Laboratories that fill 96-well plates with very small samples need a rechargeable electronic 8-channel pipette. It draws up and delivers eight equal volumes at once. One person uses it for hours, in one hand. The thumb sets mode and volume, starts each stroke and drops the used tips. The row of tips must turn to any angle to the hand and stay there.

It takes standard 10 µL tips, all eight from a rack in one push, and ships with a first set. It charges from a 5 V micro USB plug, or while hanging on the existing stand, whose two contacts touch it from below within a 12 × 5 mm field.

The outside is wiped with 70% ethanol. Whatever a splash or an overdrawn sample can reach must come out with hand tools and stand an autoclave at 121 °C.

This is a premium product. The maker moulds and assembles small instruments. Each tool must pay for itself at this volume, and assembly is by hand at a bench.

| Target or limit | Value |
|---|---|
| Yearly volume | 6,000 |
| Channel pitch | 9 mm |
| Range; smallest step | 0.5 to 10 µL; 0.01 µL |
| Error of any channel | 2% at 10 µL, 10% at 0.5 µL |
| Tip fitting | 3.1 mm across its end, widening 0.07 mm per mm for 8 mm |
| Tip bore at the mouth | 3.4 ± 0.04 mm, same taper |
| Tip collar; rack hole | 5.7 mm; 4.0 mm |
| Push to load eight tips | at most 60 N |
| Thumb force to drop them | at most 30 N; must survive 60 N |
| Torque to turn the row | 40 to 200 N mm |
| Length with tips | at most 270 mm |
| Mass | at most 220 g |
| Full charge; work per charge | 5 h; 500 cycles |

The designer's answer:

**A volume step sets the piston**

The smallest step, 0.01 µL, comes first. A catalogue linear stepper of 15 mm diameter moves 0.01 mm a half step, so a piston may sweep at most 1 mm². A 1.5 mm piston has 1.77 mm² and fails. A 0.8 mm piston passes, but needs 26 mm of stroke for 13 µL. I take 1.05 mm: 0.866 mm², 0.0087 µL a half step, and 11.55 mm for 10 µL. The stops allow 12.7 mm, which leaves 10% for calibration, and 2.3 mm below home to blow out the last drop.

**Eight pistons on one bar**

One large piston feeding a manifold would be simpler, but a blocked tip would send its share to the others. So each channel has its own piston, and all eight hang on one PEI bar. Spring fingers press on their heads, so no piston has end play.

The bar runs on one central shaft. Two shafts would tilt just as far within the same play, and their spacing would have to match. The brass bush is 17 mm long. With 0.02 mm of play an outer piston, 31.5 mm out, could shift 0.02 / 17 × 31.5 = 0.037 mm either way. A bar that tipped from one side to the other between strokes would then cost 0.064 µL, or 13% at 0.5 µL. So each shaft is picked to its bush, once that is in the bar, for 0.01 mm of play. This halves the shift; the sorting takes bench time.

A groove for a seal would leave little of a 1.05 mm needle. The O-rings therefore stand still in the cylinders and the ground pistons slide through them.

**Eight tips in one push**

Tip bores differ by up to 0.08 mm, so seats differ by 0.08 / 0.07 = 1.1 mm in depth. On rigid cones, the tightest tip would be forced on before the loosest sealed. I let each cone give way by up to 2.2 mm against its own spring of 1.42 N/mm, compressed 2.3 mm at rest. The outer tips meet the stripper after 1.5 mm. After 0.1 mm more its rim lands on the cone plate and takes any further push. Each tip is then seated with 4.7 to 6.4 N, according to its bore. The tightest tips have just used up their cones' give by then, so a hard push seats those somewhat tighter.

**A turning head under a motor that stands still**

A motor in the head would need wires that survive endless turning. It stays in the handle, where a keyed slider on its lead screw pushes a tube on the bar. A magnet on the tube clings to the slider with 6 N. It can turn on that face, and lets go when the head is taken off.

A spring inside the tube takes up backlash. At 10 µL it gives 0.135 N/mm × 29.1 mm = 3.9 N, so 9.9 N lift the pistons. Seal friction is estimated at 2.2 N, and 5.6 N with the thickest rings. Those would outdo the spring and let the screw's backlash into the volume. At blow-out the motor pushes 5.8 + 5.6 = 11.4 N at worst, of its 15 N.

The head's acetal neck has a flange, which a 45 N wave spring presses against the handle's threaded spigot. Two faces slip at a mean radius of 7.7 mm; at a friction of 0.15 that makes 45 × 7.7 × 2 × 0.15 = 104 N mm. One nut holds neck, frame and body together.

**Dropping tips at any angle**

A push rod beside the axis would miss its mate once the head turns. The thumb's strip therefore presses on a ring-shaped collar around the tube, and the collar drives the stripper through two rods.

At a friction of 0.15, a tip seated with 6.4 N lets go at 6.4 / 0.185 × 0.115 = 4 N. A flat stripper would meet eight at once: 32 N plus 7 N from the ejector springs, which is too much. A face bowed by 0.5 mm would part like tips, but a mixed row, whose seats differ by 1.1 mm, could still meet it all at once. The face is therefore stepped, and meets the inner four collars 1.5 mm later than the outer four. That covers the 1.1 mm and the way a tip takes to let go: tip and cone give by an estimated 0.0035 mm in radius, which the taper frees in 0.0035 / 0.035 = 0.1 mm. At most four tips resist together, for 4 × 4 N plus 10 N of springs, or 26 N. The stroke is 6 mm. The last collar is met after 3.6 mm at the latest, which leaves 2.4 mm.

A 60 N thumb at the button's nose acts about 16 mm from the strip's middle. That gives 60 × 16 / 2.6 mm³ = 370 MPa, so the 1.5 mm strip is hardened 420 steel, which yields at over 1,000 MPa.

**A handle without a seam in the palm**

Two half shells are easier to fill, but put a seam where the hand sweats and ethanol runs. The body is one PC-ABS moulding, 1.6 mm thick, that widens toward the top so that its core draws out there. Motor, boards and cell sit on a glass-filled nylon frame that slides in the same way. A separate cover closes the top, and a fascia carries window and button slot. A finger hook takes the weight and has the stand's contacts underneath, in a 13.6 × 6.4 mm opening.

The head needs access across its whole width, so it is split into two shells.

**Making 6,000 a year**

Housings, frame, cylinders and stripper are injection moulded, with even walls and draft. The cylinders part at the cup's rim, so no seam crosses a sealing face. They are PVDF, and the stripper is polypropylene, for the autoclave.

The 48,000 pistons are cold headed and ground, which asks for a small head and a plain shank. Clips and push strip are stamped, the slider is sintered, the bush is turned, and the tube is sawn from stock.

Motor, concentric encoder with push switch, display, cell, sensor, O-rings, magnet, wave spring, retaining clips and screws are bought.

**Order of assembly**

Motor, boards, push strip and cell go on the frame, and the frame into the body. Fascia, cover, button, wheel and knob follow.

In the head, everything builds on the cylinder block: bar and shaft, tube, cone springs, channels, cone plate, pistons, then ejector and neck. The finished works go between the shells, which six screws close from behind. The nut joins head to handle.

**Check against the brief**

- **Yearly volume:** the processes suit 6,000; whether each tool pays for itself is not costed, and must be before tools are ordered.
- **Pitch and tip fitting:** met; 9 mm, and 3.1 mm with a taper of 0.07, less a 0.3 mm lead-in at the end.
- **Tip:** met; a 3.4 mm bore, a 5.7 mm collar, and 3.9 mm below the shoulder for the rack's 4.0 mm hole.
- **Range and step:** met; 11 µL to the stop, 0.0087 µL a half step.
- **Error:** to be tested. If the bar tips from one side to the other between strokes, that costs 0.01 / 17 × 31.5 × 2 × 0.866 = 0.032 µL: 0.3% at 10 µL, but 6.4% at 0.5 µL. A half step of the motor adds 1.7% there, which makes 8.1% of the 10% allowed. The other 1.9% is 0.0095 µL. The air cushion, an estimated 100 µL, grows by 0.34 µL for each degree of warming, so 0.03 degrees during a stroke use that up, and the pipette must settle before use. This is the weakest point. Whether it settles well enough is to be tested, and so is whether the paired bush runs freely. If it doesn't settle, a longer bush must free more of the allowance. Backlash with the thickest rings isn't in this sum; a stronger return spring or sorted rings must keep it out.
- **Loading push:** not shown; 8 × 6.4 N plus up to 5.6 N of seal drag is 57 N, which leaves 3 N for the cone springs' tolerance. That must be worked out, and the springs softened if it takes more.
- **Thumb force:** to be tested. The stepped stripper meets at most four tips together, even in a mixed row, for 4 × 4 N plus 10 N of springs, or 26 N. Whether tips seated by a hard push, or with more friction, stay within 30 N, and whether the last 2.4 mm of the stroke drop the last ones, is to be tested. The strip stands 60 N; the fascia that stops it is to be tested.
- **Turning torque:** 104 N mm by estimate; to be tested.
- **Hours in one hand:** to be tested with users; wheel, knob and button all lie at the top, for the thumb.
- **Length and mass:** met; 241 of 270 mm and about 180 of 220 g.
- **Charge:** 320 mAh at 100 mA takes 3.2 h plus the final taper; to be tested.
- **Work per charge:** 4 s of motor at 1.2 W uses 4.8 J of the cell's 4,260 J, so about 890 cycles before losses; to be tested.
- **USB:** open. The cover has a well for the plug, but the socket and charging circuit are not modelled; they must be designed before charging can be tested.
- **Stand:** to be tested. The opening clears the contacts' field, but the pads lie about 3 mm inside it. The buyer must say how far the contacts reach; if they fall short, the pads must come lower.
- **Ethanol:** to be tested, above all at the screw bosses.
- **Autoclave:** the parts come out with hand tools, but only after the nut, six shell screws, four clips, four plate screws and, for the pistons, four more screws. That suits a service day, not daily cleaning; the buyer has yet to say whether it is enough. A splash through the stripper's holes also reaches the cone plate, whose PBT is degraded by steam; it needs another plastic, such as PPS. Repeated cycles are to be tested.

The cell is built in, so changing it is a service job.

design.py (build123d, millimetres) builds the pieces and their assembly, and ends with product, the parts list, where each made piece names the folder of its shop programs. Its other words: bodies: what moves as one, the first standing still; joins: how the copies of a body hold; joints: a tree, each at 0 in the pose drawn; after: joints that move first; holds_by: the pair that keeps a setting, or hand, or load; loose: taken away before the rest moves; flexible: thin and springy; stops: copies that meet at the end of a range; followers: pushed along until they touch; springs: their two ends; order: each copy with the way it comes from, and how far; show: about six seconds of the product at work; stands: false if it is held, hung or bolted down; pushed: stays until it is moved on; bends: pressed aside as the other moves; yearly: how many are made in a year; spec: the ratings, loads, sizes and flows of such a product; turn: leaves its place by turning; harnesses: wires and cables with their ends, holds and runs, cut to length. Part 1 of 2:

FILE: design.py
"""Electronic 8-channel pipette, 0.5 to 10 µL."""
import math
from functools import cache

from build123d import *


# Names ending in _Y are stations along the pipette's axis, from the stripper's face.
AXIS = 37
DRAFT = 0.6
SLOPE = math.tan(math.radians(DRAFT))
GAP = 0.1  # at seams
ON_BASE = (Align.CENTER, Align.CENTER, Align.MIN)

# Channels: pitch 9, tip cone 10 and tip 10
PITCH, CHANNELS = 9, 8
ROW = [PITCH * (i - (CHANNELS - 1) / 2) for i in range(CHANNELS)]
CONE_D, CONE_TAPER, CONE_L, STEM_D = 3.1, 0.07, 8, 4  # it ends at the standard's end face, with no nose further down the tip
CONE_LEAD = 0.3  # finds the tip's mouth
TIP_Y, TIP_L, TIP_BORE, TIP_COLLAR_D = -1.5, 32, 3.4, 5.7
CONE_SEAT, CONE_GIVE = 4.4, 2.2  # a sprung cone presses so deep into its tip, and gives way until the tip meets the stripper
CONE_Y = TIP_Y - CONE_SEAT
PISTON_D, PISTON_L, PISTON_HEAD_D, PISTON_HEAD_H = 1.05, 37, 2, 0.8
STROKE, BLOW_OUT = 12.7, 2.3  # to the stops: 11 µL above home and 2 µL below it
FILL = round(10 / (math.pi * PISTON_D ** 2 / 4), 2)  # the stroke for 10 µL
CUP_D, CUP_H, CUP_BORE = 6, 6.1, 3.8
GLAND_D, GLAND_H, GLAND_DEPTH, SEAL_BORE, SEAL_CORD = 2.8, 1, 4.5, 1, 1  # greased; squeezed 14%, and nipped endwise so that it can't shuttle
RETAINER_H, RETAINER_FLANGE, SLEEVE_D = 2.75, 1.2, 3.3
LIP_D = 2  # the retainer nips only the seal's crown; the rubber swells into the room round this lip

# Head
HEAD_WALL, HEAD_LEAN, HEAD_CORNER, HEAD_EDGE = 2, 0.5, 3, 2
HEAD_SIDE = [(41.3, 5.8), (47.7, 38.5), (50.2, 71)]
HEAD_FOOT_Y, HEAD_TOP_Y = 4.5, 74.6
# y, half thickness in the middle and at the side, half width and height of the raised shield
HEAD_FACE = [(2, 8.8, 6.4, 15, 0), (20, 10.6, 7.6, 19.5, 0.3), (40, 12, 8.4, 26.5, 1.1), (58, 12.7, 8.9, 29.5, 1.4), (77, 12.9, 9.1, 29, 1.4)]
RIB = 1.5
HEAD_SCREWS = [(s * x, y) for s in (-1, 1) for x, y in ((41.2, 33.5), (45, 62))]
NECK_SCREWS = [(-10.6, 69.3), (10.6, 69.3)]  # clamp the shells on the neck
HEAD_SCREW_SEAT, CLAMP_GAP = 4, 0.2  # behind the seam; the shoulder's seam stays open for the clamp to draw

# Inside the head
PLATE_Y, PLATE_T, PLATE_W = 11.1, 2, 11
PLATE_SCREWS = [(PITCH * k, z) for k, z in ((-3, 2.4), (-1, -2.4), (1, 2.4), (3, -2.4))]
CUP_Y = PLATE_Y + PLATE_T
CONE_SPRING_Y = CUP_Y + CUP_H + RETAINER_FLANGE
BLOCK_L, BLOCK_W, BLOCK_ROOM, BLOCK_WALL, POCKET_D = 78.4, 9.5, 6.6, 1.2, 4.8
DECK_Y, DECK_T, DECK_W = 27.9, 1.6, 12
BLOCK_TOP_Y = DECK_Y + DECK_T
EAR_X, EAR_Y = HEAD_SCREWS[2]
EAR_W, EAR_T = 5, 2
GUIDE_X = 2 * PITCH
SHAFT_D, SHAFT_PLAY, SHAFT_SEAT_D, SHAFT_HEAD_D, SHAFT_HEAD_H = 2.5, 0.01, 2, 4.5, 0.8  # each shaft is picked to its bush for this play
BUSH_D, BUSH_L, BUSH_FLANGE_D, BUSH_FLANGE = 5, 17, 5.5, 3.6
PUSHROD_D, PUSHROD_WALL, PUSHROD_SEAT_D, MAGNET_D, MAGNET_H = 6, 0.6, 5.03, 5, 4
BAR_Y, BAR_WEB, BAR_L, BAR_FRONT, BAR_REAR = 35.6, 2.5, 67, 4.5, 6.5  # at home
BUSH_TOP_Y = BAR_Y - BUSH_FLANGE + BUSH_L
SHAFT_TOP_Y = BUSH_TOP_Y + STROKE + 0.5 + SHAFT_HEAD_H
BAR_TOP_Y = BAR_Y + BAR_WEB
BORE_END_Z = BAR_TOP_Y - PISTON_L - BLOW_OUT - CONE_GIVE - 0.3 - CONE_Y
CLIP_T, CLIP_PAD, CLIP_SPINE, CLIP_SCREW = 0.3, 0.55, 1.5, 2  # the fingers press 0.25 on the heads
CLIP_SCREWS = [PITCH * k for k in (-3, -1, 1, 3)]

# Ejector
EJECT = 6
STRIPPER_L, STRIPPER_W, STRIPPER_H, STRIPPER_WALL, STRIPPER_HOLE, STRIPPER_STEP = 76.4, 11, 11, 1.3, 4.3, 1.5
STRIPPER_LEAD = 0.4  # leads its rim back into the head
ROD_D, ROD_X, ROD_Y, ROD_L = 2, 36, 5, 61
YOKE_Y, YOKE_H, YOKE_W, COLLAR_D, COLLAR_TOP_Y = 59.5, 5, 9, 10.6, 94.5
CIRCLIP_D, CIRCLIP_T, GROOVE_D, GROOVE_W = 4, 0.4, 1.5, 0.5  # DIN 6799, under and over the yoke
GROOVES_Y = [YOKE_Y - GROOVE_W, YOKE_Y + YOKE_H]
GUIDE_TOP_Y = YOKE_Y - EJECT - 0.4
PUSH_T, PUSH_R, PUSH_W, PUSH_Z, PUSH_TOE_Z, PUSH_TAB_Y, PUSH_TAB_Z = 1.5, 2.25, 7, 7.9, 3.8, 183.3, 22.3  # the toe ends short of the collar's bore, clear of the pushrod
TAB_HOLE_D, TAB_HOLE_Z, BEAD = 2, 18.8, 0.2  # the button's bead sits in this hole
# z, half width, lower and upper y
BUTTON = [(9, 10.8, 174, 188.2), (16, 9.6, 174.7, 188), (20, 7.6, 177, 187.2), (23.5, 5, 179.4, 185.9), (25.8, 2.6, 181.2, 184.4)]
DISH_R, DISH_AT = 14, (0, 166.9, 28.2)  # under the button's nose

# Swivel
NUT_D, NUT_Y, NUT_H, NUT_LIP, NUT_FLUTES, THREAD_D, THREAD_PITCH = 22.4, 75, 10, 1.5, 9, 18, 1
NUT_CHAMBER_D, NUT_THREAD_Z = 16.9, 3.8  # within the thread's crests, so that the core unscrews
NECK_D, NECK_BORE, NECK_FLANGE_D, NECK_FLANGE, NECK_PILOT = 14, 10.9, 16.6, 1.5, 7.5
LEDGE_Y = YOKE_Y + YOKE_H + 0.3
NECK_Y = LEDGE_Y + RIB
PEG_D, PEG_Y = 3, 70.6
WAVE_BORE, WAVE_H = 14.2, 2
FLANGE_Y = NUT_Y + NUT_LIP + WAVE_H
SPIGOT_Y = FLANGE_Y + NECK_FLANGE

# Handle
WALL, FASCIA_WALL, WINDOW_T = 1.6, 2, 1
BODY_Y, TOP_Y, TOP_EDGE, SEAM_EDGE = NUT_Y + NUT_H, 194, 1.8, 0.4
FLOOR_Y = BODY_Y + WALL
# Sections that fan out round the hook: rear (y, z), front (y, z), depth of the rear and front roundings, fullness of the rear
HANDLE = [((BODY_Y, -13), (BODY_Y, 12), 11, 12, 0.62), ((90, -13.15), (90, 12.4), 10.9, 12.25, 0.62), ((99, -13.4), (99, 13.1), 10.7, 12.7, 0.62),
          ((112, -13.75), (112, 14.05), 10.4, 13.3, 0.63), ((128, -14.15), (128, 15), 10, 13.9, 0.64), ((144, -14.5), (146, 15.65), 9.5, 14.3, 0.65),
          ((156, -14.75), (162, 16), 9, 14.7, 0.66), ((164, -15), (177, 16.2), 8.5, 15.8, 0.68), ((169.3, -15.5), (191, 16.4), 7.7, 17.8, 0.7),
          ((172.6, -16.6), (205, 16.4), 6.8, 20.5, 0.72), ((174.4, -18.8), (218, 13), 6, 23, 0.74), ((175, -22), (227, 0), 5.5, 23, 0.74),
          ((173.6, -27.5), (227, -20), 5.2, 22, 0.74), ((170.3, -34), (220, -40), 5, 20, 0.74), ((167, -39), (213, -52), 5, 19, 0.74), ((164.5, -42.5), (208, -58), 5, 18, 0.74)]
FRONT_FULLNESS = 0.63
CROWN = [(TOP_Y, -6), (192.4, -16), (187.5, -25), (179, -33), (170, -38), (158, -41)]  # the back of the hook
FOREHEAD = [(TOP_Y, 6), (190.5, 19)]
FASCIA_Y, FASCIA_TOP_Y, FASCIA_EDGE = 122.7, 188.4, [(122, 10.8), (155, 5.3), (189.3, 2.7)]
TONGUE, FASCIA_TONGUES = 4, [((FASCIA_Y - 1.8, FASCIA_Y + 3), 11.4), ((FASCIA_TOP_Y - 3, FASCIA_TOP_Y + 1.7), 13.1)]
BROW_Y = 185  # the cover carries the rim above the fascia
WINDOW_W, WINDOW_Y, WINDOW_L = 20.4, 154.5, 35
CONTACT_W, CONTACT_L, CONTACT_Z = 13.6, 6.4, -19.3
COVER_SCREWS, COVER_SEAT_Y = [(-9.5, -16), (9.5, -16)], 189.6
USB_Z, USB_Y, RESET_Z = -23.5, 183.4, -14
WHEEL_Y, WHEEL_H, WHEEL_D, WHEEL_TOP_D, WHEEL_FLUTES = TOP_Y + 0.4, 7.3, 18.8, 16.4, 10
KNOB_Y, KNOB_H, KNOB_D, KNOB_TOP_D, KNOB_FLUTES, KNOB_PUSH = 201.3, 6.2, 11.2, 9.2, 8, 0.5

# Inside the handle
TUBE_Y = COLLAR_TOP_Y - EJECT
KEY_W, KEY_H = 3, 3.4  # keeps the frame from turning with the nut
SLIDER_Y, SLIDER_D, SLIDER_H, SLIDER_TAP, WING_W, WING_H = 92.8, 5.6, 7, 4.7, 3, 2.5
MOTOR_Y, MOTOR_D, MOTOR_L, MOTOR_PILOT, MOTOR_SCREW_X, MOTOR_PLATE = 114.5, 15, 12, 6, 5, 1.6
LEAD_D, LEAD_L = 3, 43.5
RAIL_X, RAIL_T, WEB_Z, WEB_T = 9, 1.6, -2.4, 1.4
CELL_Y, CELL_L, CELL_W, CELL_T, PAD_T = 139.5, 30, 16, 7, 0.5
PCB_T, MAIN_Y, MAIN_L, MAIN_W, MAIN_Z = 1, 127.7, 48.5, 20, 7.3
MAIN_SCREWS = [(7.5, 130.4), (-7.5, 173.6)]
SOCKETS = {"J1": (-5, 137), "J2": (5.2, 137), "J3": (2.4, 172.7)}  # motor, cell and link
FORK_Y, DISPLAY_W, DISPLAY_L, DISPLAY_T, DISPLAY_PIN_X = 143.5, 12.4, 30, 1.8, 5.5
KEEPER_Y = WINDOW_Y + DISPLAY_L / 2 + 1
TOP_BOARD_Y, TOP_BOARD_W, TONGUE_W, LINK_Z = 177.6, 20, 14, -10
ENCODER_W, ENCODER_H, ENCODER_BUSH_D, OUTER_SHAFT_D, INNER_SHAFT_D = 12, 12, 9, 6, 3.5
ENCODER_Y = TOP_BOARD_Y + PCB_T
DOME_D, DOME_T, DOME_RISE, DOME_PRELOAD, DOME_Z = 10, 0.08, 0.3, 0.02, 2  # the push switch's snap dome, on a ledge in the encoder's base
PLUNGER_D, PLUNGER_H, SHAFT_COLLAR_D, SHAFT_COLLAR_H = 1.5, 1, 5, 0.6  # the inner shaft's foot
PLUNGER_Z = DOME_Z + DOME_RISE + DOME_T - DOME_PRELOAD
FRAME_TOP_Y = ENCODER_Y + 1.6


def turned(*points):
    """A solid of revolution about Z, from (radius, z) points."""
    with BuildPart() as part:
        with BuildSketch(Plane.XZ):
            Polygon(*points, align=None)
        revolve(axis=Axis.Z)
    return part.part


def post(d, z0, z1):
    """A round post or core pin, d across at z0, that narrows by the draft toward z1."""
    return turned((0, z0), (d / 2, z0), (d / 2 - abs(z1 - z0) * SLOPE, z1), (0, z1))


def slab(x, y, z):
    """A block between pairs of coordinates."""
    (x0, x1), (y0, y1), (z0, z1) = sorted(x), sorted(y), sorted(z)
    return Solid.make_box(x1 - x0, y1 - y0, z1 - z0, Plane((x0, y0, z0)))


def rib(x, y, z0, z1, draft=DRAFT):
    """A block that narrows by the draft from z0 toward z1."""
    with BuildPart() as part:
        with BuildSketch(Plane.XY.offset(z0)):
            with Locations((sum(x) / 2, sum(y) / 2)):
                Rectangle(abs(x[1] - x[0]), abs(y[1] - y[0]))
        extrude(amount=z1 - z0, taper=draft)
    return part.part


def along(y=0, x=0, z=0):
    """Lays a piece's Z along the pipette's axis."""
    return Pos(x, y, z) * Rot(-90, 0, 0)


def flatted(d, z0, z1):
    """A shaft with a flat, or its socket."""
    with BuildPart() as part:
        add(turned((0, z0), (d / 2, z0), (d / 2, z1), (0, z1)))
        split(bisect_by=Plane.YZ.offset(d / 3), keep=Keep.BOTTOM)
    return part.part


# ---- Head ----

def head_outline(inset):
    """Four arcs: the sides, the shoulder and the foot."""
    right, left = HEAD_SIDE, [(-x, y) for x, y in HEAD_SIDE]
    arcs = [Edge.make_three_point_arc(*p) for p in (right, left, (right[2], (0, HEAD_TOP_Y), left[2]), (right[0], (0, HEAD_FOOT_Y), left[0]))]
    with BuildSketch() as outline:
        for arc in arcs:
            with Locations(arc.arc_center):
                Circle(arc.radius - inset, mode=Mode.ADD if arc is arcs[0] else Mode.INTERSECT)
        fillet(outline.vertices(), HEAD_CORNER - inset * 0.75)
    return outline.sketch


@cache
def head_form(inset):
    """The front half of the head, inset from its skin."""
    sections, reach = [], 53
    for y, middle, side, shield, step in HEAD_FACE:
        drops = [(shield / 2, 0), (shield - 2, 0), (shield, 0.06), (shield + 2.5, 0.4), (shield + 6, 0.75), (shield + 13, 1), (reach, 1)]
        half = [(x, middle - inset - (middle - step - side) * (x / reach) ** 2 - step * drop) for x, drop in drops]
        points = [(x, y, z) for x, z in [*((-x, z) for x, z in half[::-1]), (0, middle - inset), *half]]
        face = Edge.make_spline(points, parameters=[0, 14, 21, 24.5, 27, 29, 40, 53, 66, 77, 79, 81.5, 85, 92, 106])
        sections.append(Wire([face, *Wire.make_polygon([points[-1], (reach, y, -1), (-reach, y, -1), points[0]], close=False).edges()]))
    with BuildPart() as form:
        loft([head_outline(inset), Pos(0, 0, 14) * head_outline(inset + HEAD_LEAN)], ruled=True)
        add(Solid.make_loft(sections), mode=Mode.INTERSECT)
        if not inset:
            fillet(max(form.faces(), key=lambda f: f.center().Z).edges(), HEAD_EDGE)
    return form.part


def head_openings():
    """Where the stripper passes the wall, and the neck's seat, which is 0.04 tight."""
    return [rib((-STRIPPER_L / 2 - 0.35, STRIPPER_L / 2 + 0.35), (0, HEAD_FOOT_Y + 4.2), -1, STRIPPER_W / 2 + 0.25), along() * post(NECK_D - 0.04, FLANGE_Y, NECK_Y)]


def clamp_gap():
    return slab((-ROD_X, ROD_X), (LEDGE_Y - 1, 100), (-1, CLAMP_GAP))


def head_shell(bar_side, bosses):
    """What both shells share: skin, cradles for the cylinder block, bosses, and ledge, cradle and peg for the neck"""
    root, grown = 14, 14 * SLOPE
    cradles = (CUP_Y + 1.5, DECK_Y - RIB - DECK_W / 2 * SLOPE)
    with BuildPart() as room:
        add(head_form(HEAD_WALL))
        for y, half in (*((y, 50) for y in cradles), (LEDGE_Y, 12)):
            add(rib((-half, half), (y - grown, y + RIB + grown), root, 0), mode=Mode.SUBTRACT)
        for y in cradles:
            add(rib((-BLOCK_L / 2 - 0.1, BLOCK_L / 2 + 0.1), (y - 1, y + RIB + 1), -1, BLOCK_W / 2 - (DECK_Y - y - RIB / 2) * SLOPE))
        for s in (-1, 1):  # guides of the piston bar, stops over the block's deck, and the neck's cradle
            add(rib((s * (GUIDE_X - 0.7), s * (GUIDE_X + 0.7)), (BLOCK_TOP_Y, GUIDE_TOP_Y), root, bar_side + 0.2), mode=Mode.SUBTRACT)
            add(rib((s * (ROD_X - 1.3), s * (ROD_X + 0.2)), (BLOCK_TOP_Y - 0.08, EAR_Y + 3), root, 2.4), mode=Mode.SUBTRACT)
            add(rib((s * 3.9, s * 5.3), (LEDGE_Y + 0.5, HEAD_TOP_Y), root, 4.8), mode=Mode.SUBTRACT)
        add(rib((-1.7, 1.7), (LEDGE_Y + 0.5, HEAD_TOP_Y), root, 5), mode=Mode.SUBTRACT)
        for x, y in HEAD_SCREWS:
            add(rib((x, x * 1.2), (y - 1.9, y + 1.9), root, 0), mode=Mode.SUBTRACT)
        for x, y in NECK_SCREWS:
            add(rib((x - 1, x + 1), (LEDGE_Y + 0.5, HEAD_TOP_Y), root, 0), mode=Mode.SUBTRACT)
        add([Pos(place) * post(d, root, top) for d, top in bosses for place in HEAD_SCREWS + NECK_SCREWS], mode=Mode.SUBTRACT)
    with BuildPart() as shell:
        add(head_form(0))
        add(room.part, mode=Mode.SUBTRACT)
        add(head_openings(), mode=Mode.SUBTRACT)
        add(along(LEDGE_Y - 1) * Solid.make_cylinder(NECK_BORE / 2 + 0.05, RIB + 2), mode=Mode.SUBTRACT)
        add(Pos(0, PEG_Y) * post(PEG_D, NECK_D / 2 + 1, NECK_BORE / 2 + 0.25))
    return shell.part


def head_lap(inset, z0, z1):
    """The half lap along both side seams"""
    with BuildPart() as lap:
        with BuildSketch(Plane.XY.offset(z0)):
            add(head_outline(inset))
            add(head_outline(HEAD_WALL + 0.05), mode=Mode.SUBTRACT)
        extrude(amount=z1 - z0, dir=(0, 0, 1))
        add(slab((-STRIPPER_L / 2 - 1, STRIPPER_L / 2 + 1), (0, 9), (-2, 2)), mode=Mode.SUBTRACT)
        add(slab((-NECK_D / 2 - 1, NECK_D / 2 + 1), (NECK_Y, 80), (-2, 2)), mode=Mode.SUBTRACT)
    return lap.part


def make_front_shell():
    with BuildPart() as part:
        add(head_shell(BAR_FRONT, [(4.9, 0)]))
        add([head_lap(0.95, -1, 1.3), clamp_gap()], mode=Mode.SUBTRACT)
        with Locations(*HEAD_SCREWS):
            add(post(1.8, -1, 6.3), mode=Mode.SUBTRACT)
        with Locations(*NECK_SCREWS):
            add(post(1.8, -1, 9.5), mode=Mode.SUBTRACT)
    return part.part


def make_rear_shell():
    with BuildPart() as part:
        add(head_shell(BAR_REAR, [(4.9, 0), (7.3, HEAD_SCREW_SEAT - 1.5)]))
        for x in (-EAR_X, EAR_X):  # the block's ears lie between the bosses
            add(Pos(x, EAR_Y) * rib((-EAR_W / 2 - 0.2, EAR_W / 2 + 0.2), (-3, 3), -1, EAR_T), mode=Mode.SUBTRACT)
        add(head_lap(1.05, -1.1, 0))
        with Locations(*HEAD_SCREWS, *NECK_SCREWS):
            add([post(2.5, -1, 6), post(4.8, 14, HEAD_SCREW_SEAT)], mode=Mode.SUBTRACT)
    return part.part


def block_coring():
    """Slots from above, between the springs' pockets."""
    return [rib((x - 1, x + 1), (-BLOCK_ROOM / 2, BLOCK_ROOM / 2), BLOCK_TOP_Y - CUP_Y, CONE_SPRING_Y + CONE_GIVE + DECK_T - CUP_Y) for x in (PITCH * k for k in (-3, -2, -1, 1, 2, 3))]


def make_cylinder_block():
    """Carries channels, guide shaft and ejector, so that the works lift out of the shells as one"""
    deck, top, stop, ear = DECK_Y - CUP_Y, BLOCK_TOP_Y - CUP_Y, CONE_SPRING_Y + CONE_GIVE - CUP_Y, EAR_Y - CUP_Y
    half, grown = BLOCK_L / 2, (ear - deck) * SLOPE
    with BuildPart() as room:
        add(rib((BLOCK_WALL - half, half - BLOCK_WALL), (-BLOCK_ROOM / 2, BLOCK_ROOM / 2), 0, stop))
        add([Pos(x, -z) * post(3.9, stop, 0) for x, z in PLATE_SCREWS], mode=Mode.SUBTRACT)
    with BuildPart() as part:
        add([rib((-half, half), (-BLOCK_W / 2, BLOCK_W / 2), deck, 0), rib((-half, half), (-DECK_W / 2, DECK_W / 2), deck, top)])
        with Locations((-EAR_X, 0), (EAR_X, 0)):
            add(rib((-EAR_W / 2, EAR_W / 2), (-grown, EAR_T + grown), deck, ear + 2))
            add(rib((-1.2, 1.2), (-1, EAR_T + 1), ear + 3, ear - 1.2), mode=Mode.SUBTRACT)
        add([room.part, *block_coring()], mode=Mode.SUBTRACT)
        with Locations(*[(x, 0) for x in ROW]):
            add(post(POCKET_D, stop, deck), mode=Mode.SUBTRACT)
            Cylinder(SLEEVE_D / 2, top, align=ON_BASE, mode=Mode.SUBTRACT)
        with Locations((-ROD_X, 0), (ROD_X, 0)):
            Cylinder(ROD_D / 2 + 0.15, top, align=ON_BASE, mode=Mode.SUBTRACT)
        add([Pos(x, -z) * post(1.45, 0, 5) for x, z in PLATE_SCREWS], mode=Mode.SUBTRACT)
        Cylinder(SHAFT_SEAT_D / 2, top, align=ON_BASE, mode=Mode.SUBTRACT)
    return part.part


def make_cone_plate():
    """The cups stand square on it; its pads centre it in the block"""
    half = BLOCK_L / 2
    with BuildPart() as part:
        with BuildSketch(Plane.XY.offset(PLATE_T)):
            RectangleRounded(BLOCK_L, PLATE_W, 1)
        extrude(amount=-PLATE_T, taper=DRAFT)
        add([rib((s * ROD_X, s * (half - BLOCK_WALL - 0.05)), (0.05 - BLOCK_ROOM / 2, BLOCK_ROOM / 2 - 0.05), PLATE_T, PLATE_T + 0.8) for s in (-1, 1)])
        for d, places in ((STEM_D + 0.1, [(x, 0) for x in ROW]), (ROD_D + 0.3, [(-ROD_X, 0), (ROD_X, 0)]), (2, [(x, -z) for x, z in PLATE_SCREWS]), (SHAFT_SEAT_D + 0.1, [(0, 0)])):
            with Locations(*places):
                Cylinder(d / 2, 2 * PLATE_T, align=ON_BASE, mode=Mode.SUBTRACT)
    return part.part


def make_cylinder():
    """From the cone's end face at z = 0: tip cone 10, whose taper seals in the tip, and the seal's cup above."""
    cup = CUP_Y - CONE_Y
    top = cup + CUP_H
    mouth, floor = top - RETAINER_H - 0.2, top - GLAND_DEPTH
    return turned((0.42, 0), (CONE_D / 2 - CONE_LEAD, 0), *(((CONE_D + CONE_TAPER * z) / 2, z) for z in (CONE_LEAD, CONE_L)),
                  (STEM_D / 2, cup), (CUP_D / 2 - 0.05, cup), (CUP_D / 2, top), (CUP_BORE / 2, top), (CUP_BORE / 2, mouth),
                  (GLAND_D / 2 + 0.25, mouth), (GLAND_D / 2, floor + GLAND_H), (GLAND_D / 2, floor), (0.77, floor), (0.6, BORE_END_Z), (0.35, BORE_END_Z - 0.4))


def make_retainer():
    """Pressed into the cup, with its lip on the seal and a gap to pry at; its sleeve runs in the block"""
    r, nose, top = CUP_BORE / 2 + 0.03, GLAND_H - GLAND_DEPTH, BLOCK_TOP_Y - CUP_Y - CUP_H
    return turned((0.6, nose), (LIP_D / 2, nose), (LIP_D / 2 + 0.15, -RETAINER_H), (r - 0.2, -RETAINER_H), (r, 0.4 - RETAINER_H), (r, 0), (CUP_D / 2 - 0.5, 0), (CUP_D / 2 - 0.5, 0.3),
                  (CUP_D / 2, 0.3), (CUP_D / 2, RETAINER_FLANGE), (SLEEVE_D / 2, RETAINER_FLANGE), (SLEEVE_D / 2 - 0.08, top), (0.9, top), (0.73, top - 0.4))


def make_tip():
    """Tip 10, from the collar's top face at z = 0; its shoulder stands on a rack's 4.0 hole."""
    r, seat = TIP_COLLAR_D / 2, (TIP_BORE - CONE_TAPER * CONE_L) / 2
    return turned((TIP_BORE / 2, 0), (r, 0), (r, -0.8), (r - 0.35, -0.8), (r - 0.4, -2.8), (r - 0.55, -2.8), (r - 0.57, -4.4), (1.95, -4.4), (1.85, -CONE_L), (1.72, -10.5),
                  (1.05, -21), (0.5, -TIP_L), (0.22, -TIP_L), (0.7, -21), (1.33, -10.5), (seat, -CONE_L))


def make_piston():
    r, head = PISTON_D / 2, PISTON_HEAD_D / 2
    return turned((0, -PISTON_L), (r - 0.15, -PISTON_L), (r, 0.4 - PISTON_L), (r, 0), (head, 0), (head, PISTON_HEAD_H - 0.2), (head - 0.3, PISTON_HEAD_H), (0, PISTON_HEAD_H))


def make_piston_bar():
    """A channel with eight piston holes, and pads and bosses for the clips"""
    half, skirt = BAR_L / 2, 3.5
    with BuildPart() as part:
        add([rib((-half, half), (-BAR_FRONT, BAR_REAR), 0, BAR_WEB), rib((-half, half), (-BAR_FRONT, BAR_REAR), 0, -skirt)])
        add(rib((-BAR_L, BAR_L), (1.3 - BAR_FRONT, BAR_REAR - 1.3), -skirt, 0), mode=Mode.SUBTRACT)
        add(slab((0.2 - half, half - 0.2), (BAR_REAR - CLIP_SPINE, BAR_REAR - 0.2), (BAR_WEB, BAR_WEB + CLIP_PAD)))
        with Locations(*[(x, CLIP_SCREW) for x in CLIP_SCREWS]):
            add([post(4, 0, -skirt), slab((-2, 2), (-2, BAR_REAR - CLIP_SCREW - 1), (BAR_WEB, BAR_WEB + CLIP_PAD))])
            add(post(1.4, BAR_WEB + 1, -2.4), mode=Mode.SUBTRACT)
        with Locations(*[(x, 0) for x in ROW]):
            Cylinder(PISTON_D / 2 + 0.15, BAR_WEB, align=ON_BASE, mode=Mode.SUBTRACT)
        Cylinder(BUSH_D / 2 - 0.03, BAR_WEB, align=ON_BASE, mode=Mode.SUBTRACT)
    return part.part


def clip_outline():
    """A spine with four fingers and two screw tabs between them."""
    root = BAR_REAR - CLIP_SPINE
    teeth = [(PITCH * k, 1, -1) for k in (-1.5, -0.5, 0.5, 1.5)] + [(PITCH * k, 2.2, CLIP_SCREW - 2.2) for k in (-1, 1)]
    edge = [p for x, w, end in sorted(teeth) for p in ((x - w, root), (x - w, end), (x + w, end), (x + w, root))][1:-1]
    return [*edge, (edge[-1][0], BAR_REAR), (edge[0][0], BAR_REAR)]


def make_piston_clip():
    with BuildPart() as part:
        with BuildSketch() as blank:
            Polygon(*clip_outline(), align=None)
            fillet(blank.vertices(), 0.4)
            with Locations((-PITCH, CLIP_SCREW), (PITCH, CLIP_SCREW)):
                Circle(1, mode=Mode.SUBTRACT)
        extrude(amount=CLIP_T)
    return part.part


def make_guide_shaft():
    """Pressed into the block up to its shoulder; its head stops the bush and seats the return spring"""
    r, seat, shoulder, top = (SHAFT_D - SHAFT_PLAY) / 2, SHAFT_SEAT_D / 2 + 0.01, BLOCK_TOP_Y - PLATE_Y, SHAFT_TOP_Y - PLATE_Y
    return turned((0, 0), (seat - 0.2, 0), (seat, 0.5), (seat, shoulder), (r, shoulder), (r, top - SHAFT_HEAD_H), (SHAFT_HEAD_D / 2, top - SHAFT_HEAD_H), (SHAFT_HEAD_D / 2, top), (0, top))


def make_guide_bush():
    """Knurled into the bar; its length keeps the bar square"""
    r, top = BUSH_D / 2, BUSH_L - BUSH_FLANGE
    return turned((SHAFT_D / 2, -BUSH_FLANGE), (BUSH_FLANGE_D / 2, -BUSH_FLANGE), (BUSH_FLANGE_D / 2, 0), (r, 0), (r, top - 0.5), (r - 0.2, top), (SHAFT_D / 2, top))


def make_pushrod():
    """A tube that guides the return spring, reamed for the bush at one end and for the magnet at the other"""
    length, socket, seat, bore = SLIDER_Y - BAR_TOP_Y, BUSH_TOP_Y + 0.3 - BAR_TOP_Y, PUSHROD_SEAT_D / 2, PUSHROD_D / 2 - PUSHROD_WALL
    return turned((seat, 0), (PUSHROD_D / 2, 0), (PUSHROD_D / 2, length), (seat, length), (seat, length - MAGNET_H), (bore, length - MAGNET_H), (bore, socket), (seat, socket))


def make_stripper():
    """Its face is stepped, so that the outer four tips let go before it meets the inner four."""
    half, floor = 2 * PITCH, STRIPPER_STEP + STRIPPER_WALL
    with BuildPart() as room:
        with BuildSketch(Plane.XY.offset(STRIPPER_H)):
            RectangleRounded(STRIPPER_L - 2 * STRIPPER_WALL, STRIPPER_W - 2 * STRIPPER_WALL, 1)
        extrude(amount=STRIPPER_WALL - STRIPPER_H, taper=DRAFT)
        add(rib((-half - STRIPPER_WALL, half + STRIPPER_WALL), (-STRIPPER_W, STRIPPER_W), 0, floor), mode=Mode.SUBTRACT)  # the floor follows the step
        add([rib((s * (ROD_X - 2.1), s * STRIPPER_L), (-2.2, 2.2), 0, STRIPPER_H + 1) for s in (-1, 1)], mode=Mode.SUBTRACT)
    with BuildPart() as part:
        with BuildSketch(Plane.XY.offset(STRIPPER_H)):
            RectangleRounded(STRIPPER_L, STRIPPER_W, 2)
        extrude(amount=-STRIPPER_H, taper=DRAFT)
        chamfer(part.faces().sort_by(Axis.Z)[-1].edges(), STRIPPER_LEAD)
        fillet(min(part.faces(), key=lambda f: f.bounding_box().max.Z).edges(), 1)
        add(rib((-half, half), (-STRIPPER_W, STRIPPER_W), -1, STRIPPER_STEP), mode=Mode.SUBTRACT)
        add(room.part, mode=Mode.SUBTRACT)
        with Locations(*[(x, 0) for x in ROW]):
            Cylinder(STRIPPER_HOLE / 2, 2 * floor, mode=Mode.SUBTRACT)
        with Locations((-ROD_X, 0, ROD_Y), (ROD_X, 0, ROD_Y)):
            Cylinder(ROD_D / 2 - 0.03, STRIPPER_H, align=ON_BASE, mode=Mode.SUBTRACT)
    return part.part


def make_ejector_rod():
    """Knurled into the stripper; with its two clips off, the stripper pulls out"""
    r = ROD_D / 2
    grooves = [p for z in (y - ROD_Y for y in GROOVES_Y) for p in ((r, z), (GROOVE_D / 2, z), (GROOVE_D / 2, z + GROOVE_W), (r, z + GROOVE_W))]
    return turned((0, 0), (r - 0.2, 0), (r, 0.4), *grooves, (r, ROD_L - 0.4), (r - 0.2, ROD_L), (0, ROD_L))


def make_ejector_collar():
    """A tube that takes the push at any angle of the head, on a yoke that carries the rods"""
    top, reach = COLLAR_TOP_Y - YOKE_Y, ROD_X + 2.4
    with BuildPart() as part:
        with BuildSketch():
            SlotOverall(2 * reach, YOKE_W)
        extrude(amount=YOKE_H, taper=DRAFT)
        add([rib((s * 6, s * (ROD_X - 2.4)), (-2.2, 2.2), 0, YOKE_H - 1.6) for s in (-1, 1)], mode=Mode.SUBTRACT)
        add(post(COLLAR_D, 0, top))
        add(post(COLLAR_D - 2.6, 0, top), mode=Mode.SUBTRACT)
        with Locations((-ROD_X, 0), (ROD_X, 0)):
            Cylinder(ROD_D / 2 + 0.05, YOKE_H, align=ON_BASE, mode=Mode.SUBTRACT)
    return part.part


def make_neck():
    """Stands on the shells' ledge, clamped and pegged; its flange turns under the nut and its pilot in the spigot"""
    r, flange, face = NECK_D / 2, FLANGE_Y - NECK_Y, SPIGOT_Y - NECK_Y
    top = face + NECK_PILOT
    with BuildPart() as part:
        add(turned((NECK_BORE / 2, 0), (r - flange * SLOPE, 0), (r, flange), (NECK_FLANGE_D / 2, flange), (NECK_FLANGE_D / 2, face),
                   (r, face), (r - NECK_PILOT * SLOPE, top - 0.5), (r - 0.4, top), (NECK_BORE / 2 + top * SLOPE, top)))
        with Locations((0, 0, PEG_Y - NECK_Y)):
            Cylinder(PEG_D / 2 + 0.03, 2 * NECK_D, rotation=(90, 0, 0), mode=Mode.SUBTRACT)
    return part.part


def make_nut():
    r, bore = NUT_D / 2, NECK_D / 2 + 0.15
    with BuildPart() as part:
        add(turned((bore, 0), (r, 0), (r - 0.1, NUT_H - SEAM_EDGE), (r - 0.1 - SEAM_EDGE, NUT_H), (THREAD_D / 2, NUT_H), (THREAD_D / 2, NUT_THREAD_Z),
                   (NUT_CHAMBER_D / 2, NUT_THREAD_Z), (NUT_CHAMBER_D / 2 - 0.03, NUT_LIP), (bore, NUT_LIP)))
        with PolarLocations(r + 0.8, NUT_FLUTES, start_angle=-90):  # grip flutes that fade toward the head
            with Locations((0, 0, NUT_H * 0.7)):
                Cylinder(1.1, NUT_H, rotation=(0, -4, 0), mode=Mode.SUBTRACT)
    return part.part


# ---- Handle ----

def half_width(p):
    """The handle widens toward the top, and the hook narrows toward its end."""
    return 11.5 + 0.04 * (p.Y - BODY_Y) - 0.00011 * (p.Y - BODY_Y) ** 2 - max(-p.Z - 12, 0) ** 2 / 240 + max(-p.Z - 4, 0) * max(p.Y - 182, -5) / 800


@cache
def handle_form(inset):
    """Handle and hook in one loft, inset from the skin, before the crown is cut."""
    sections = []
    for rear, front, rear_depth, front_depth, full in HANDLE:
        a, d = Vector(0, *rear), Vector(0, front[0], front[1] - inset)
        way = (d - a).normalized()
        a += way * inset
        b, c = a + way * (rear_depth - inset), d - way * (front_depth - inset)
        edges = []
        for s in (1, -1):
            out = lambda p, share=1: p + Vector(s * share * (half_width(p) - inset), 0, 0)
            side = (out(c) - out(b)) / (c - b).length
            back, ahead = side * full * (b - a).length, side * FRONT_FULLNESS * (d - c).length
            edges += [Edge.make_bezier(a, out(a, full), out(b) - back, out(b)), Edge.make_bezier(out(b), out(b) + back / 9, out(c) - ahead / 9, out(c)),
                      Edge.make_bezier(out(c), out(c) + ahead, out(d, FRONT_FULLNESS), d)]
        sections.append(Wire(edges))
    return Solid.make_loft(sections)


@cache
def under_crown(inset):
    """All that lies below the top of handle and hook."""
    back, front = [(y - inset, z + 0.7 * inset) for y, z in CROWN], [(y - inset, z) for y, z in FOREHEAD]
    with BuildPart() as part:
        with BuildSketch(Plane.YZ):
            with BuildLine():
                Spline(*back, tangents=[(0, -1), (-0.99, -0.15)])
                TangentArc(*front, tangent=(0, 1))
                Line(back[0], front[0])
                Polyline(back[-1], (0, back[-1][1]), (0, front[1][1]), front[1])
            make_face()
        extrude(amount=60)
    return Pos(-30, 0, 0) * part.part


@cache
def handle_skin():
    with BuildPart() as part:
        add(handle_form(0))
        add(under_crown(0), mode=Mode.INTERSECT)
        top = [f for f in part.faces() if f.bounding_box().max.Y > TOP_Y - 0.1 and f.normal_at().Y > 0.4]
        fillet([e for e in ShapeList(e for f in top for e in f.edges()) if sum(e in f.edges() for f in top) == 1], TOP_EDGE)
    return part.part


@cache
def fascia_mask(grow):
    """The fascia's outline as seen from the side, and its round lower end."""
    low, _, high = FASCIA_EDGE
    with BuildPart() as part:
        with BuildSketch(Plane.YZ) as side:
            with BuildLine():
                ThreePointArc(*FASCIA_EDGE)
                Polyline(high, (FASCIA_TOP_Y - 1.5, 40), (low[0], 40), low)
            make_face()
            for corner, radius in ((high, 4), (low, 3.5)):
                fillet(side.vertices().sort_by_distance((*corner, 0))[0], radius)
            if grow:
                offset(amount=grow, kind=Kind.INTERSECTION)
        extrude(amount=40)
        with BuildSketch():
            with Locations((20, FASCIA_Y + 50)):
                Ellipse(33 + grow, 50 + grow, rotation=180)
        extrude(amount=50, mode=Mode.INTERSECT)
    return Pos(-20, 0, 0) * part.part


def brow_mask(grow):
    return along() * rib((-20, 20), (-30, grow - FASCIA_EDGE[2][1] + 1.6), TOP_Y + 10, BROW_Y - grow)


def contact_window():
    return along(z=CONTACT_Z) * rib((-CONTACT_W / 2, CONTACT_W / 2), (-CONTACT_L / 2, CONTACT_L / 2), TOP_BOARD_Y + 1, 171)


def make_body():
    with BuildPart() as room:
        add(handle_form(WALL))
        add(slab((-20, 20), (0, FLOOR_Y), (-20, 20)), mode=Mode.SUBTRACT)
        for s in (-1, 1):  # cheeks for the frame's key
            add(along() * rib((s * (KEY_W / 2 + 0.1), s * (KEY_W / 2 + 1.6)), (10, 12.4), FLOOR_Y - 1, FLOOR_Y + KEY_H), mode=Mode.SUBTRACT)
        for s in (-1, 1):  # ribs that keep the push bar's toe over the collar
            add(along() * rib((s * (PUSH_W / 2 - 1), s * (PUSH_W / 2 + 0.3)), (-13, -PUSH_Z - PUSH_T - 0.2), FLOOR_Y - 1, COLLAR_TOP_Y + 6), mode=Mode.SUBTRACT)
        for x, z in COVER_SCREWS:  # bosses tied to the wall
            add([along(0, x, z) * post(4.2, 160, COVER_SEAT_Y - 1.2), along(0, x, z) * rib((0, x), (-0.8, 0.8), 160, COVER_SEAT_Y - 3)], mode=Mode.SUBTRACT)
        add(along(z=USB_Z - 2.5) * rib((-4, 4), (-0.7, 0.7), 170, TOP_BOARD_Y), mode=Mode.SUBTRACT)  # bears the socket's push
    with BuildPart() as part:
        add(handle_skin())
        chamfer(part.faces().sort_by(Axis.Y)[0].edges(), SEAM_EDGE)
        add(room.part, mode=Mode.SUBTRACT)
        add([fascia_mask(GAP), brow_mask(GAP), contact_window()], mode=Mode.SUBTRACT)
        add(along(BODY_Y - 1) * Solid.make_cylinder(THREAD_D / 2 + 0.1, WALL + 1.5), mode=Mode.SUBTRACT)
        add([along(0, x, z) * post(1.4, COVER_SEAT_Y, COVER_SEAT_Y - 6.6) for x, z in COVER_SCREWS], mode=Mode.SUBTRACT)
    return part.part


def cover_wells():
    """Counterbores, and the well for a micro USB plug"""
    return [*(along(0, x, z) * post(3.7, TOP_Y + 2, COVER_SEAT_Y) for x, z in COVER_SCREWS), along(z=USB_Z) * rib((-5.7, 5.7), (-4.5, 4.5), TOP_Y + 2, USB_Y)]


def make_top_cover():
    """Let into the top of the body"""
    with BuildPart() as room:
        add(handle_form(WALL))
        add(under_crown(WALL), mode=Mode.INTERSECT)
        add([along(0, x, z) * post(5.6, TOP_Y, COVER_SEAT_Y - 1.2) for x, z in COVER_SCREWS], mode=Mode.SUBTRACT)
        add(along(z=USB_Z) * rib((-7, 7), (-5.8, 5.8), TOP_Y, USB_Y - 1.3), mode=Mode.SUBTRACT)
        add([along() * post(ENCODER_W, TOP_Y, ENCODER_Y + ENCODER_H), along(z=RESET_Z) * post(3.8, TOP_Y, USB_Y + 1)], mode=Mode.SUBTRACT)
        for s in (-1, 1):  # feet beside the socket bear its pull; posts keep the frame down while the head is off
            add(along(z=USB_Z) * rib((s * 5.3, s * 6.8), (-2, 3), USB_Y - 1, ENCODER_Y), mode=Mode.SUBTRACT)
            add(along(0, s * (RAIL_X + 1.2), -1) * post(2.8, TOP_Y, FRAME_TOP_Y + GAP), mode=Mode.SUBTRACT)
    with BuildPart() as reach:
        add([handle_form(WALL + GAP), brow_mask(0)])
        add([fascia_mask(GAP), slab((-20, 20), (0, 170), (-50, 30))], mode=Mode.SUBTRACT)
    with BuildPart() as part:
        add(handle_skin())
        add(room.part, mode=Mode.SUBTRACT)
        add(reach.part, mode=Mode.INTERSECT)
        add(cover_wells(), mode=Mode.SUBTRACT)
        add([along(0, x, z) * post(d, TOP_Y + 1, USB_Y) for x, z, d in [(0, 0, ENCODER_BUSH_D + 0.2), (0, RESET_Z, 1.6), *((x, z, 2.1) for x, z in COVER_SCREWS)]], mode=Mode.SUBTRACT)
        add(slab((-4.1, 4.1), (USB_Y - 2, USB_Y + 1), (USB_Z - 1.7, USB_Z + 1.7)), mode=Mode.SUBTRACT)
    return part.part


def window_prism(inset):
    with BuildPart() as part:
        with BuildSketch(Plane.XY.offset(22)) as outline:
            with Locations((0, WINDOW_Y)):
                Rectangle(WINDOW_W - 2 * inset, 2 * WINDOW_L)
                Ellipse(WINDOW_L * 0.6 - inset, WINDOW_L / 2 - inset, mode=Mode.INTERSECT)
            fillet(outline.vertices(), 2.5 - inset)
        extrude(amount=-18)
    return part.part


def make_fascia():
    with BuildPart() as tucked:  # they hook under body and cover
        add([slab((-TONGUE, TONGUE), y, (z, 20)) for y, z in FASCIA_TONGUES])
        add(handle_form(WALL + GAP), mode=Mode.INTERSECT)
    with BuildPart() as recess:
        add(window_prism(0))
        add(handle_form(WINDOW_T + 0.05), mode=Mode.SUBTRACT)
    with BuildPart() as part:
        add(handle_form(0))
        add(fascia_mask(0), mode=Mode.INTERSECT)
        add(handle_form(FASCIA_WALL), mode=Mode.SUBTRACT)
        add(tucked.part)
        add(rib((-3, 3), (KEEPER_Y, KEEPER_Y + 1.3), 14.7, PUSH_Z + PUSH_T + 0.15))  # holds the push bar down
        add([recess.part, Pos(0, WINDOW_Y) * rib((0.3 - DISPLAY_W / 2, DISPLAY_W / 2 - 0.3), (2 - DISPLAY_L / 2, DISPLAY_L / 2 - 2), 18, 6)], mode=Mode.SUBTRACT)
        add(slab((-PUSH_W / 2 - 0.2, PUSH_W / 2 + 0.2), (PUSH_TAB_Y - PUSH_T - EJECT, PUSH_TAB_Y), (10, 20)), mode=Mode.SUBTRACT)  # both stops of the button
    return part.part


def make_window():
    with BuildPart() as part:
        add(handle_form(0))
        add(window_prism(GAP), mode=Mode.INTERSECT)
        add(handle_form(WINDOW_T), mode=Mode.SUBTRACT)
    return part.part


def button_form(inset, rows):
    with BuildPart() as part:
        for z, half, y0, y1 in rows:
            with BuildSketch(Plane.XY.offset(z)):
                with Locations((0, (y0 + y1) / 2)):
                    RectangleRounded(2 * (half - inset), y1 - y0 - 2 * inset, 0.45 * (y1 - y0 - 2 * inset))
        loft()
    return part.part

def make_button():
    with BuildPart() as room:  # cored round the socket of the push bar's tab
        add(button_form(2.2, BUTTON[:3]))
        add(Pos(DISH_AT) * Solid.make_sphere(DISH_R + 1.5), mode=Mode.SUBTRACT)
        add(rib((-PUSH_W / 2 - 1.3, PUSH_W / 2 + 1.3), (PUSH_TAB_Y - PUSH_T - 1.3, PUSH_TAB_Y + 1.3), PUSH_TAB_Z, 8), mode=Mode.SUBTRACT)
    with BuildPart() as part:
        add(button_form(0, BUTTON))
        fillet(part.faces().sort_by(Axis.Z)[-1].edges(), 0.9)
        add(Pos(DISH_AT) * Solid.make_sphere(DISH_R), mode=Mode.SUBTRACT)
        add(room.part, mode=Mode.SUBTRACT)
        add(handle_form(-0.3), mode=Mode.SUBTRACT)
        add(slab((0.03 - PUSH_W / 2, PUSH_W / 2 - 0.03), (PUSH_TAB_Y - PUSH_T + 0.03, PUSH_TAB_Y - 0.03), (8, PUSH_TAB_Z)), mode=Mode.SUBTRACT)
        add(along(PUSH_TAB_Y - BEAD, z=TAB_HOLE_Z) * turned((0, 0), (0.5, 0), (TAB_HOLE_D / 2 - 0.15, BEAD), (0, BEAD)))
    return part.part


def make_push_bar():
    """A hardened strip with a toe on the collar and a tab in the button"""
    front, tab, outer = PUSH_Z + PUSH_T, PUSH_TAB_Y - PUSH_T, PUSH_R + PUSH_T
    with BuildPart() as part:
        with BuildSketch(Plane.YZ) as side:
            Polygon((COLLAR_TOP_Y, PUSH_TOE_Z), (COLLAR_TOP_Y + PUSH_T, PUSH_TOE_Z), (COLLAR_TOP_Y + PUSH_T, PUSH_Z), (PUSH_TAB_Y, PUSH_Z),
                    (PUSH_TAB_Y, PUSH_TAB_Z), (tab, PUSH_TAB_Z), (tab, front), (COLLAR_TOP_Y, front), align=None)
            for y, z, radius in ((COLLAR_TOP_Y + PUSH_T, PUSH_Z, PUSH_R), (tab, front, PUSH_R), (COLLAR_TOP_Y, front, outer), (PUSH_TAB_Y, PUSH_Z, outer)):
                fillet(side.vertices().sort_by_distance((y, z, 0))[0], radius)
        extrude(amount=PUSH_W / 2, both=True)
        add(along(tab, z=TAB_HOLE_Z) * Solid.make_cylinder(TAB_HOLE_D / 2, PUSH_T), mode=Mode.SUBTRACT)
    return part.part


def fluted_cap(d, top_d, height, flutes, flute_r, depth):
    lean = math.degrees(math.atan((d - top_d) / 2 / height))
    with BuildPart() as part:
        Cone(d / 2, top_d / 2, height, align=ON_BASE)
        fillet(part.edges().sort_by(Axis.Z)[-1], 0.8)
        with PolarLocations((d + top_d) / 4 + flute_r - depth, flutes, start_angle=90 + 180 / flutes):
            with Locations((0, 0, height / 2)):
                Cylinder(flute_r, 2 * height, rotation=(0, -lean - 2, 0), mode=Mode.SUBTRACT)
    return part.part


def ribbed_socket(d, z0, z1):
    """Takes a flatted shaft on three crush ribs"""
    with BuildPart() as socket:
        add(flatted(d + 0.1, z0, z1))
        for angle, reach in ((0, d / 3), (120, d / 2), (240, d / 2)):
            add(Rot(0, 0, angle) * Pos(reach + 0.55, 0, z0) * Solid.make_cylinder(0.6, z1 - z0), mode=Mode.SUBTRACT)
    return socket.part


def make_wheel():
    with BuildPart() as part:
        add(fluted_cap(WHEEL_D, WHEEL_TOP_D, WHEEL_H, WHEEL_FLUTES, 1.3, 0.6))
        add(post(KNOB_D + 0.8, WHEEL_H, KNOB_Y - KNOB_PUSH - 0.5 - WHEEL_Y), mode=Mode.SUBTRACT)
        add(turned((0, 0), (7.3, 0), (6.5, 4.6), (4.3, 4.6), (4.2, 2.6), (0, 2.6)), mode=Mode.SUBTRACT)  # room for the nut
        add(ribbed_socket(OUTER_SHAFT_D, 0, WHEEL_H), mode=Mode.SUBTRACT)
    return part.part


def make_knob():
    with BuildPart() as part:
        add(fluted_cap(KNOB_D, KNOB_TOP_D, KNOB_H, KNOB_FLUTES, 1.2, 0.25))
        add(ribbed_socket(INNER_SHAFT_D, 0, KNOB_H - 1.5), mode=Mode.SUBTRACT)
        add(turned((2.9, 0), (4.3, 0), (4, 2.2), (3, 2.2)), mode=Mode.SUBTRACT)
    return part.part


def frame_bore():
    """Through the spigot up to the motor plate, with the holes of the motor's screws."""
    plate = MOTOR_Y - MOTOR_PLATE
    return [along() * post(NECK_D + 0.2, SPIGOT_Y, plate), *(along(plate, x) * Solid.make_cylinder(0.9, MOTOR_PLATE) for x in (-MOTOR_SCREW_X, MOTOR_SCREW_X))]


def make_frame():
    """Threaded spigot, slider tube, motor plate, and two rails with the cell's floor between them"""
    r, plate, top, middle = THREAD_D / 2, MOTOR_Y - MOTOR_PLATE, FRAME_TOP_Y, WEB_Z - WEB_T / 2
    step, wing, cheek = MOTOR_Y + MOTOR_L, SLIDER_Y + SLIDER_H, MOTOR_D / 2 + 0.2
    rails = [(cheek, cheek + RAIL_T, plate + 0.2, step), (cheek, RAIL_X + RAIL_T, step - 1.6, step), (RAIL_X, RAIL_X + RAIL_T, step - 1.6, top), (RAIL_X, RAIL_X + 2.4, top - 6, top)]
    with BuildPart() as part:
        add(along() * turned((0, SPIGOT_Y), (r, SPIGOT_Y), (r, FLOOR_Y), (r + 0.8, FLOOR_Y), (r + 0.8, TUBE_Y), (r - 0.2, TUBE_Y), (r - 0.2, plate), (r + 1.3, plate), (r + 1.3, MOTOR_Y), (0, MOTOR_Y)))
        add([rib((s * x0, s * x1), (y0, y1), middle, z) for x0, x1, y0, y1 in rails for s in (-1, 1) for z in (middle - 2, middle + 6)])
        add(slab((-RAIL_X - 0.5, RAIL_X + 0.5), (CELL_Y, CELL_Y + CELL_L), (WEB_Z - WEB_T, WEB_Z)))
        for x, y in MAIN_SCREWS:  # a boss, and a rib that ties it to the rail
            add([Pos(x, y) * post(4, middle, MAIN_Z - PCB_T), rib((x, math.copysign(RAIL_X + 0.4, x)), (y - 1.5, y + 1.5), middle, 2.5)])
            add(Pos(x, y) * post(1.4, MAIN_Z, 1.8), mode=Mode.SUBTRACT)
        add([rib((s * (RAIL_X + 0.15), s * (RAIL_X + 1.35)), (y - 2, y + 2), 2, MAIN_Z - PCB_T) for s, y in ((-1, 140), (1, 164))])
        add(rib((-KEY_W / 2, KEY_W / 2), (FLOOR_Y, FLOOR_Y + KEY_H), -8, -11))
        add(frame_bore(), mode=Mode.SUBTRACT)
        add(rib((-PUSH_W / 2 - 0.3, PUSH_W / 2 + 0.3), (TUBE_Y - 0.6, plate), 12, 4), mode=Mode.SUBTRACT)  # guides the push bar's toe
        add(slab((-PUSH_W / 2 - 0.2, PUSH_W / 2 + 0.2), (plate - 1, MOTOR_Y + 1), (PUSH_Z - 0.15, 12)), mode=Mode.SUBTRACT)
        add([rib((-MOTOR_PILOT / 2 - 0.15, MOTOR_PILOT / 2 + 0.15), (plate - 1, MOTOR_Y + 1), 12, 0), along(plate) * Solid.make_cylinder(MOTOR_PILOT / 2 + 0.02, MOTOR_PLATE)], mode=Mode.SUBTRACT)
        add(slab((-WING_W / 2 - 0.15, WING_W / 2 + 0.15), (wing - WING_H - BLOW_OUT, wing + STROKE), (-12, -4)), mode=Mode.SUBTRACT)  # keys and stops the slider
        add(slab((-TOP_BOARD_W / 2 - 0.1, TOP_BOARD_W / 2 + 0.1), (TOP_BOARD_Y - 0.3, ENCODER_Y + 0.3), (-8, 8)), mode=Mode.SUBTRACT)  # loose: the cover places the top board
    return part.part


def make_slider():
    """Screwed on the lead screw; its wing keeps the screw from turning, and the pushrod's magnet clings to its face"""
    with BuildPart() as part:
        Cylinder(SLIDER_D / 2, SLIDER_H, align=ON_BASE)
        add(slab((-WING_W / 2, WING_W / 2), (0, THREAD_D / 2), (SLIDER_H - WING_H, SLIDER_H)))
        add(turned((0, 1.1), (0.8, 1.6), (0.8, SLIDER_H - SLIDER_TAP), (1, SLIDER_H - SLIDER_TAP), (1, SLIDER_H), (0, SLIDER_H)), mode=Mode.SUBTRACT)
    return part.part


def make_main_board():
    """Its parts face the axis"""
    with BuildPart() as part:
        with BuildSketch():
            with Locations((0, MAIN_L / 2)):
                RectangleRounded(MAIN_W, MAIN_L, 1)
            with Locations(*[(-x, y - MAIN_Y) for x, y in MAIN_SCREWS]):
                Circle(1, mode=Mode.SUBTRACT)
        extrude(amount=PCB_T)
    return part.part


def top_board_outline():
    side = [(TOP_BOARD_W / 2, 0.4 - PUSH_Z), (TOP_BOARD_W / 2, 12), (TONGUE_W / 2, 13.5), (TONGUE_W / 2, 4 - USB_Z)]
    return side + [(-x, y) for x, y in side[::-1]]


def make_top_board():
    """Its tongue lies in the hook, with the stand's contacts underneath."""
    with BuildPart() as part:
        with BuildSketch():
            Polygon(*top_board_outline(), align=None)
        extrude(amount=PCB_T)
    return part.part


def make_cell_pad():
    with BuildPart() as part:
        with BuildSketch():
            RectangleRounded(CELL_W - 2, CELL_L - 4, 1)
        extrude(amount=PAD_T)
    return part.part


# ---- Springs and bought parts ----

# The return spring gives 3.9 N at 10 µL and 5.8 N at blow-out; a cone spring 3.3 N at rest and 5.4 N when its tip meets the stripper
RETURN_SPRING = {"wire": 0.45, "outer": 4.5, "active_coils": 40, "free_length": 66.5, "fitted_length": round(SLIDER_Y - MAGNET_H - SHAFT_TOP_Y, 2)}
CONE_SPRING = {"wire": 0.5, "outer": 4.5, "active_coils": 6, "free_length": 9.8, "fitted_length": round(DECK_Y - CONE_SPRING_Y, 2)}
EJECTOR_SPRING = {"wire": 0.45, "outer": 3.6, "active_coils": 26, "free_length": 35.5, "fitted_length": round(YOKE_Y - CIRCLIP_T - BLOCK_TOP_Y, 2)}


def coil(wire, outer, fitted_length, **_):
    return turned((outer / 2 - wire, 0), (outer / 2, 0), (outer / 2, fitted_length), (outer / 2 - wire, fitted_length))


def make_return_spring():
    return coil(**RETURN_SPRING)


def make_cone_spring():
    return coil(**CONE_SPRING)


def make_ejector_spring():
    return coil(**EJECTOR_SPRING)


def make_wave_spring():
    return coil((NECK_FLANGE_D - WAVE_BORE) / 2, NECK_FLANGE_D, WAVE_H)


def make_circlip():
    with BuildPart() as part:
        with BuildSketch():
            Circle(CIRCLIP_D / 2)
            Circle(GROOVE_D / 2, mode=Mode.SUBTRACT)
            Rectangle(CIRCLIP_D, 0.85 * GROOVE_D, align=(Align.MIN, Align.CENTER), mode=Mode.SUBTRACT)
        extrude(amount=CIRCLIP_T)
    return part.part
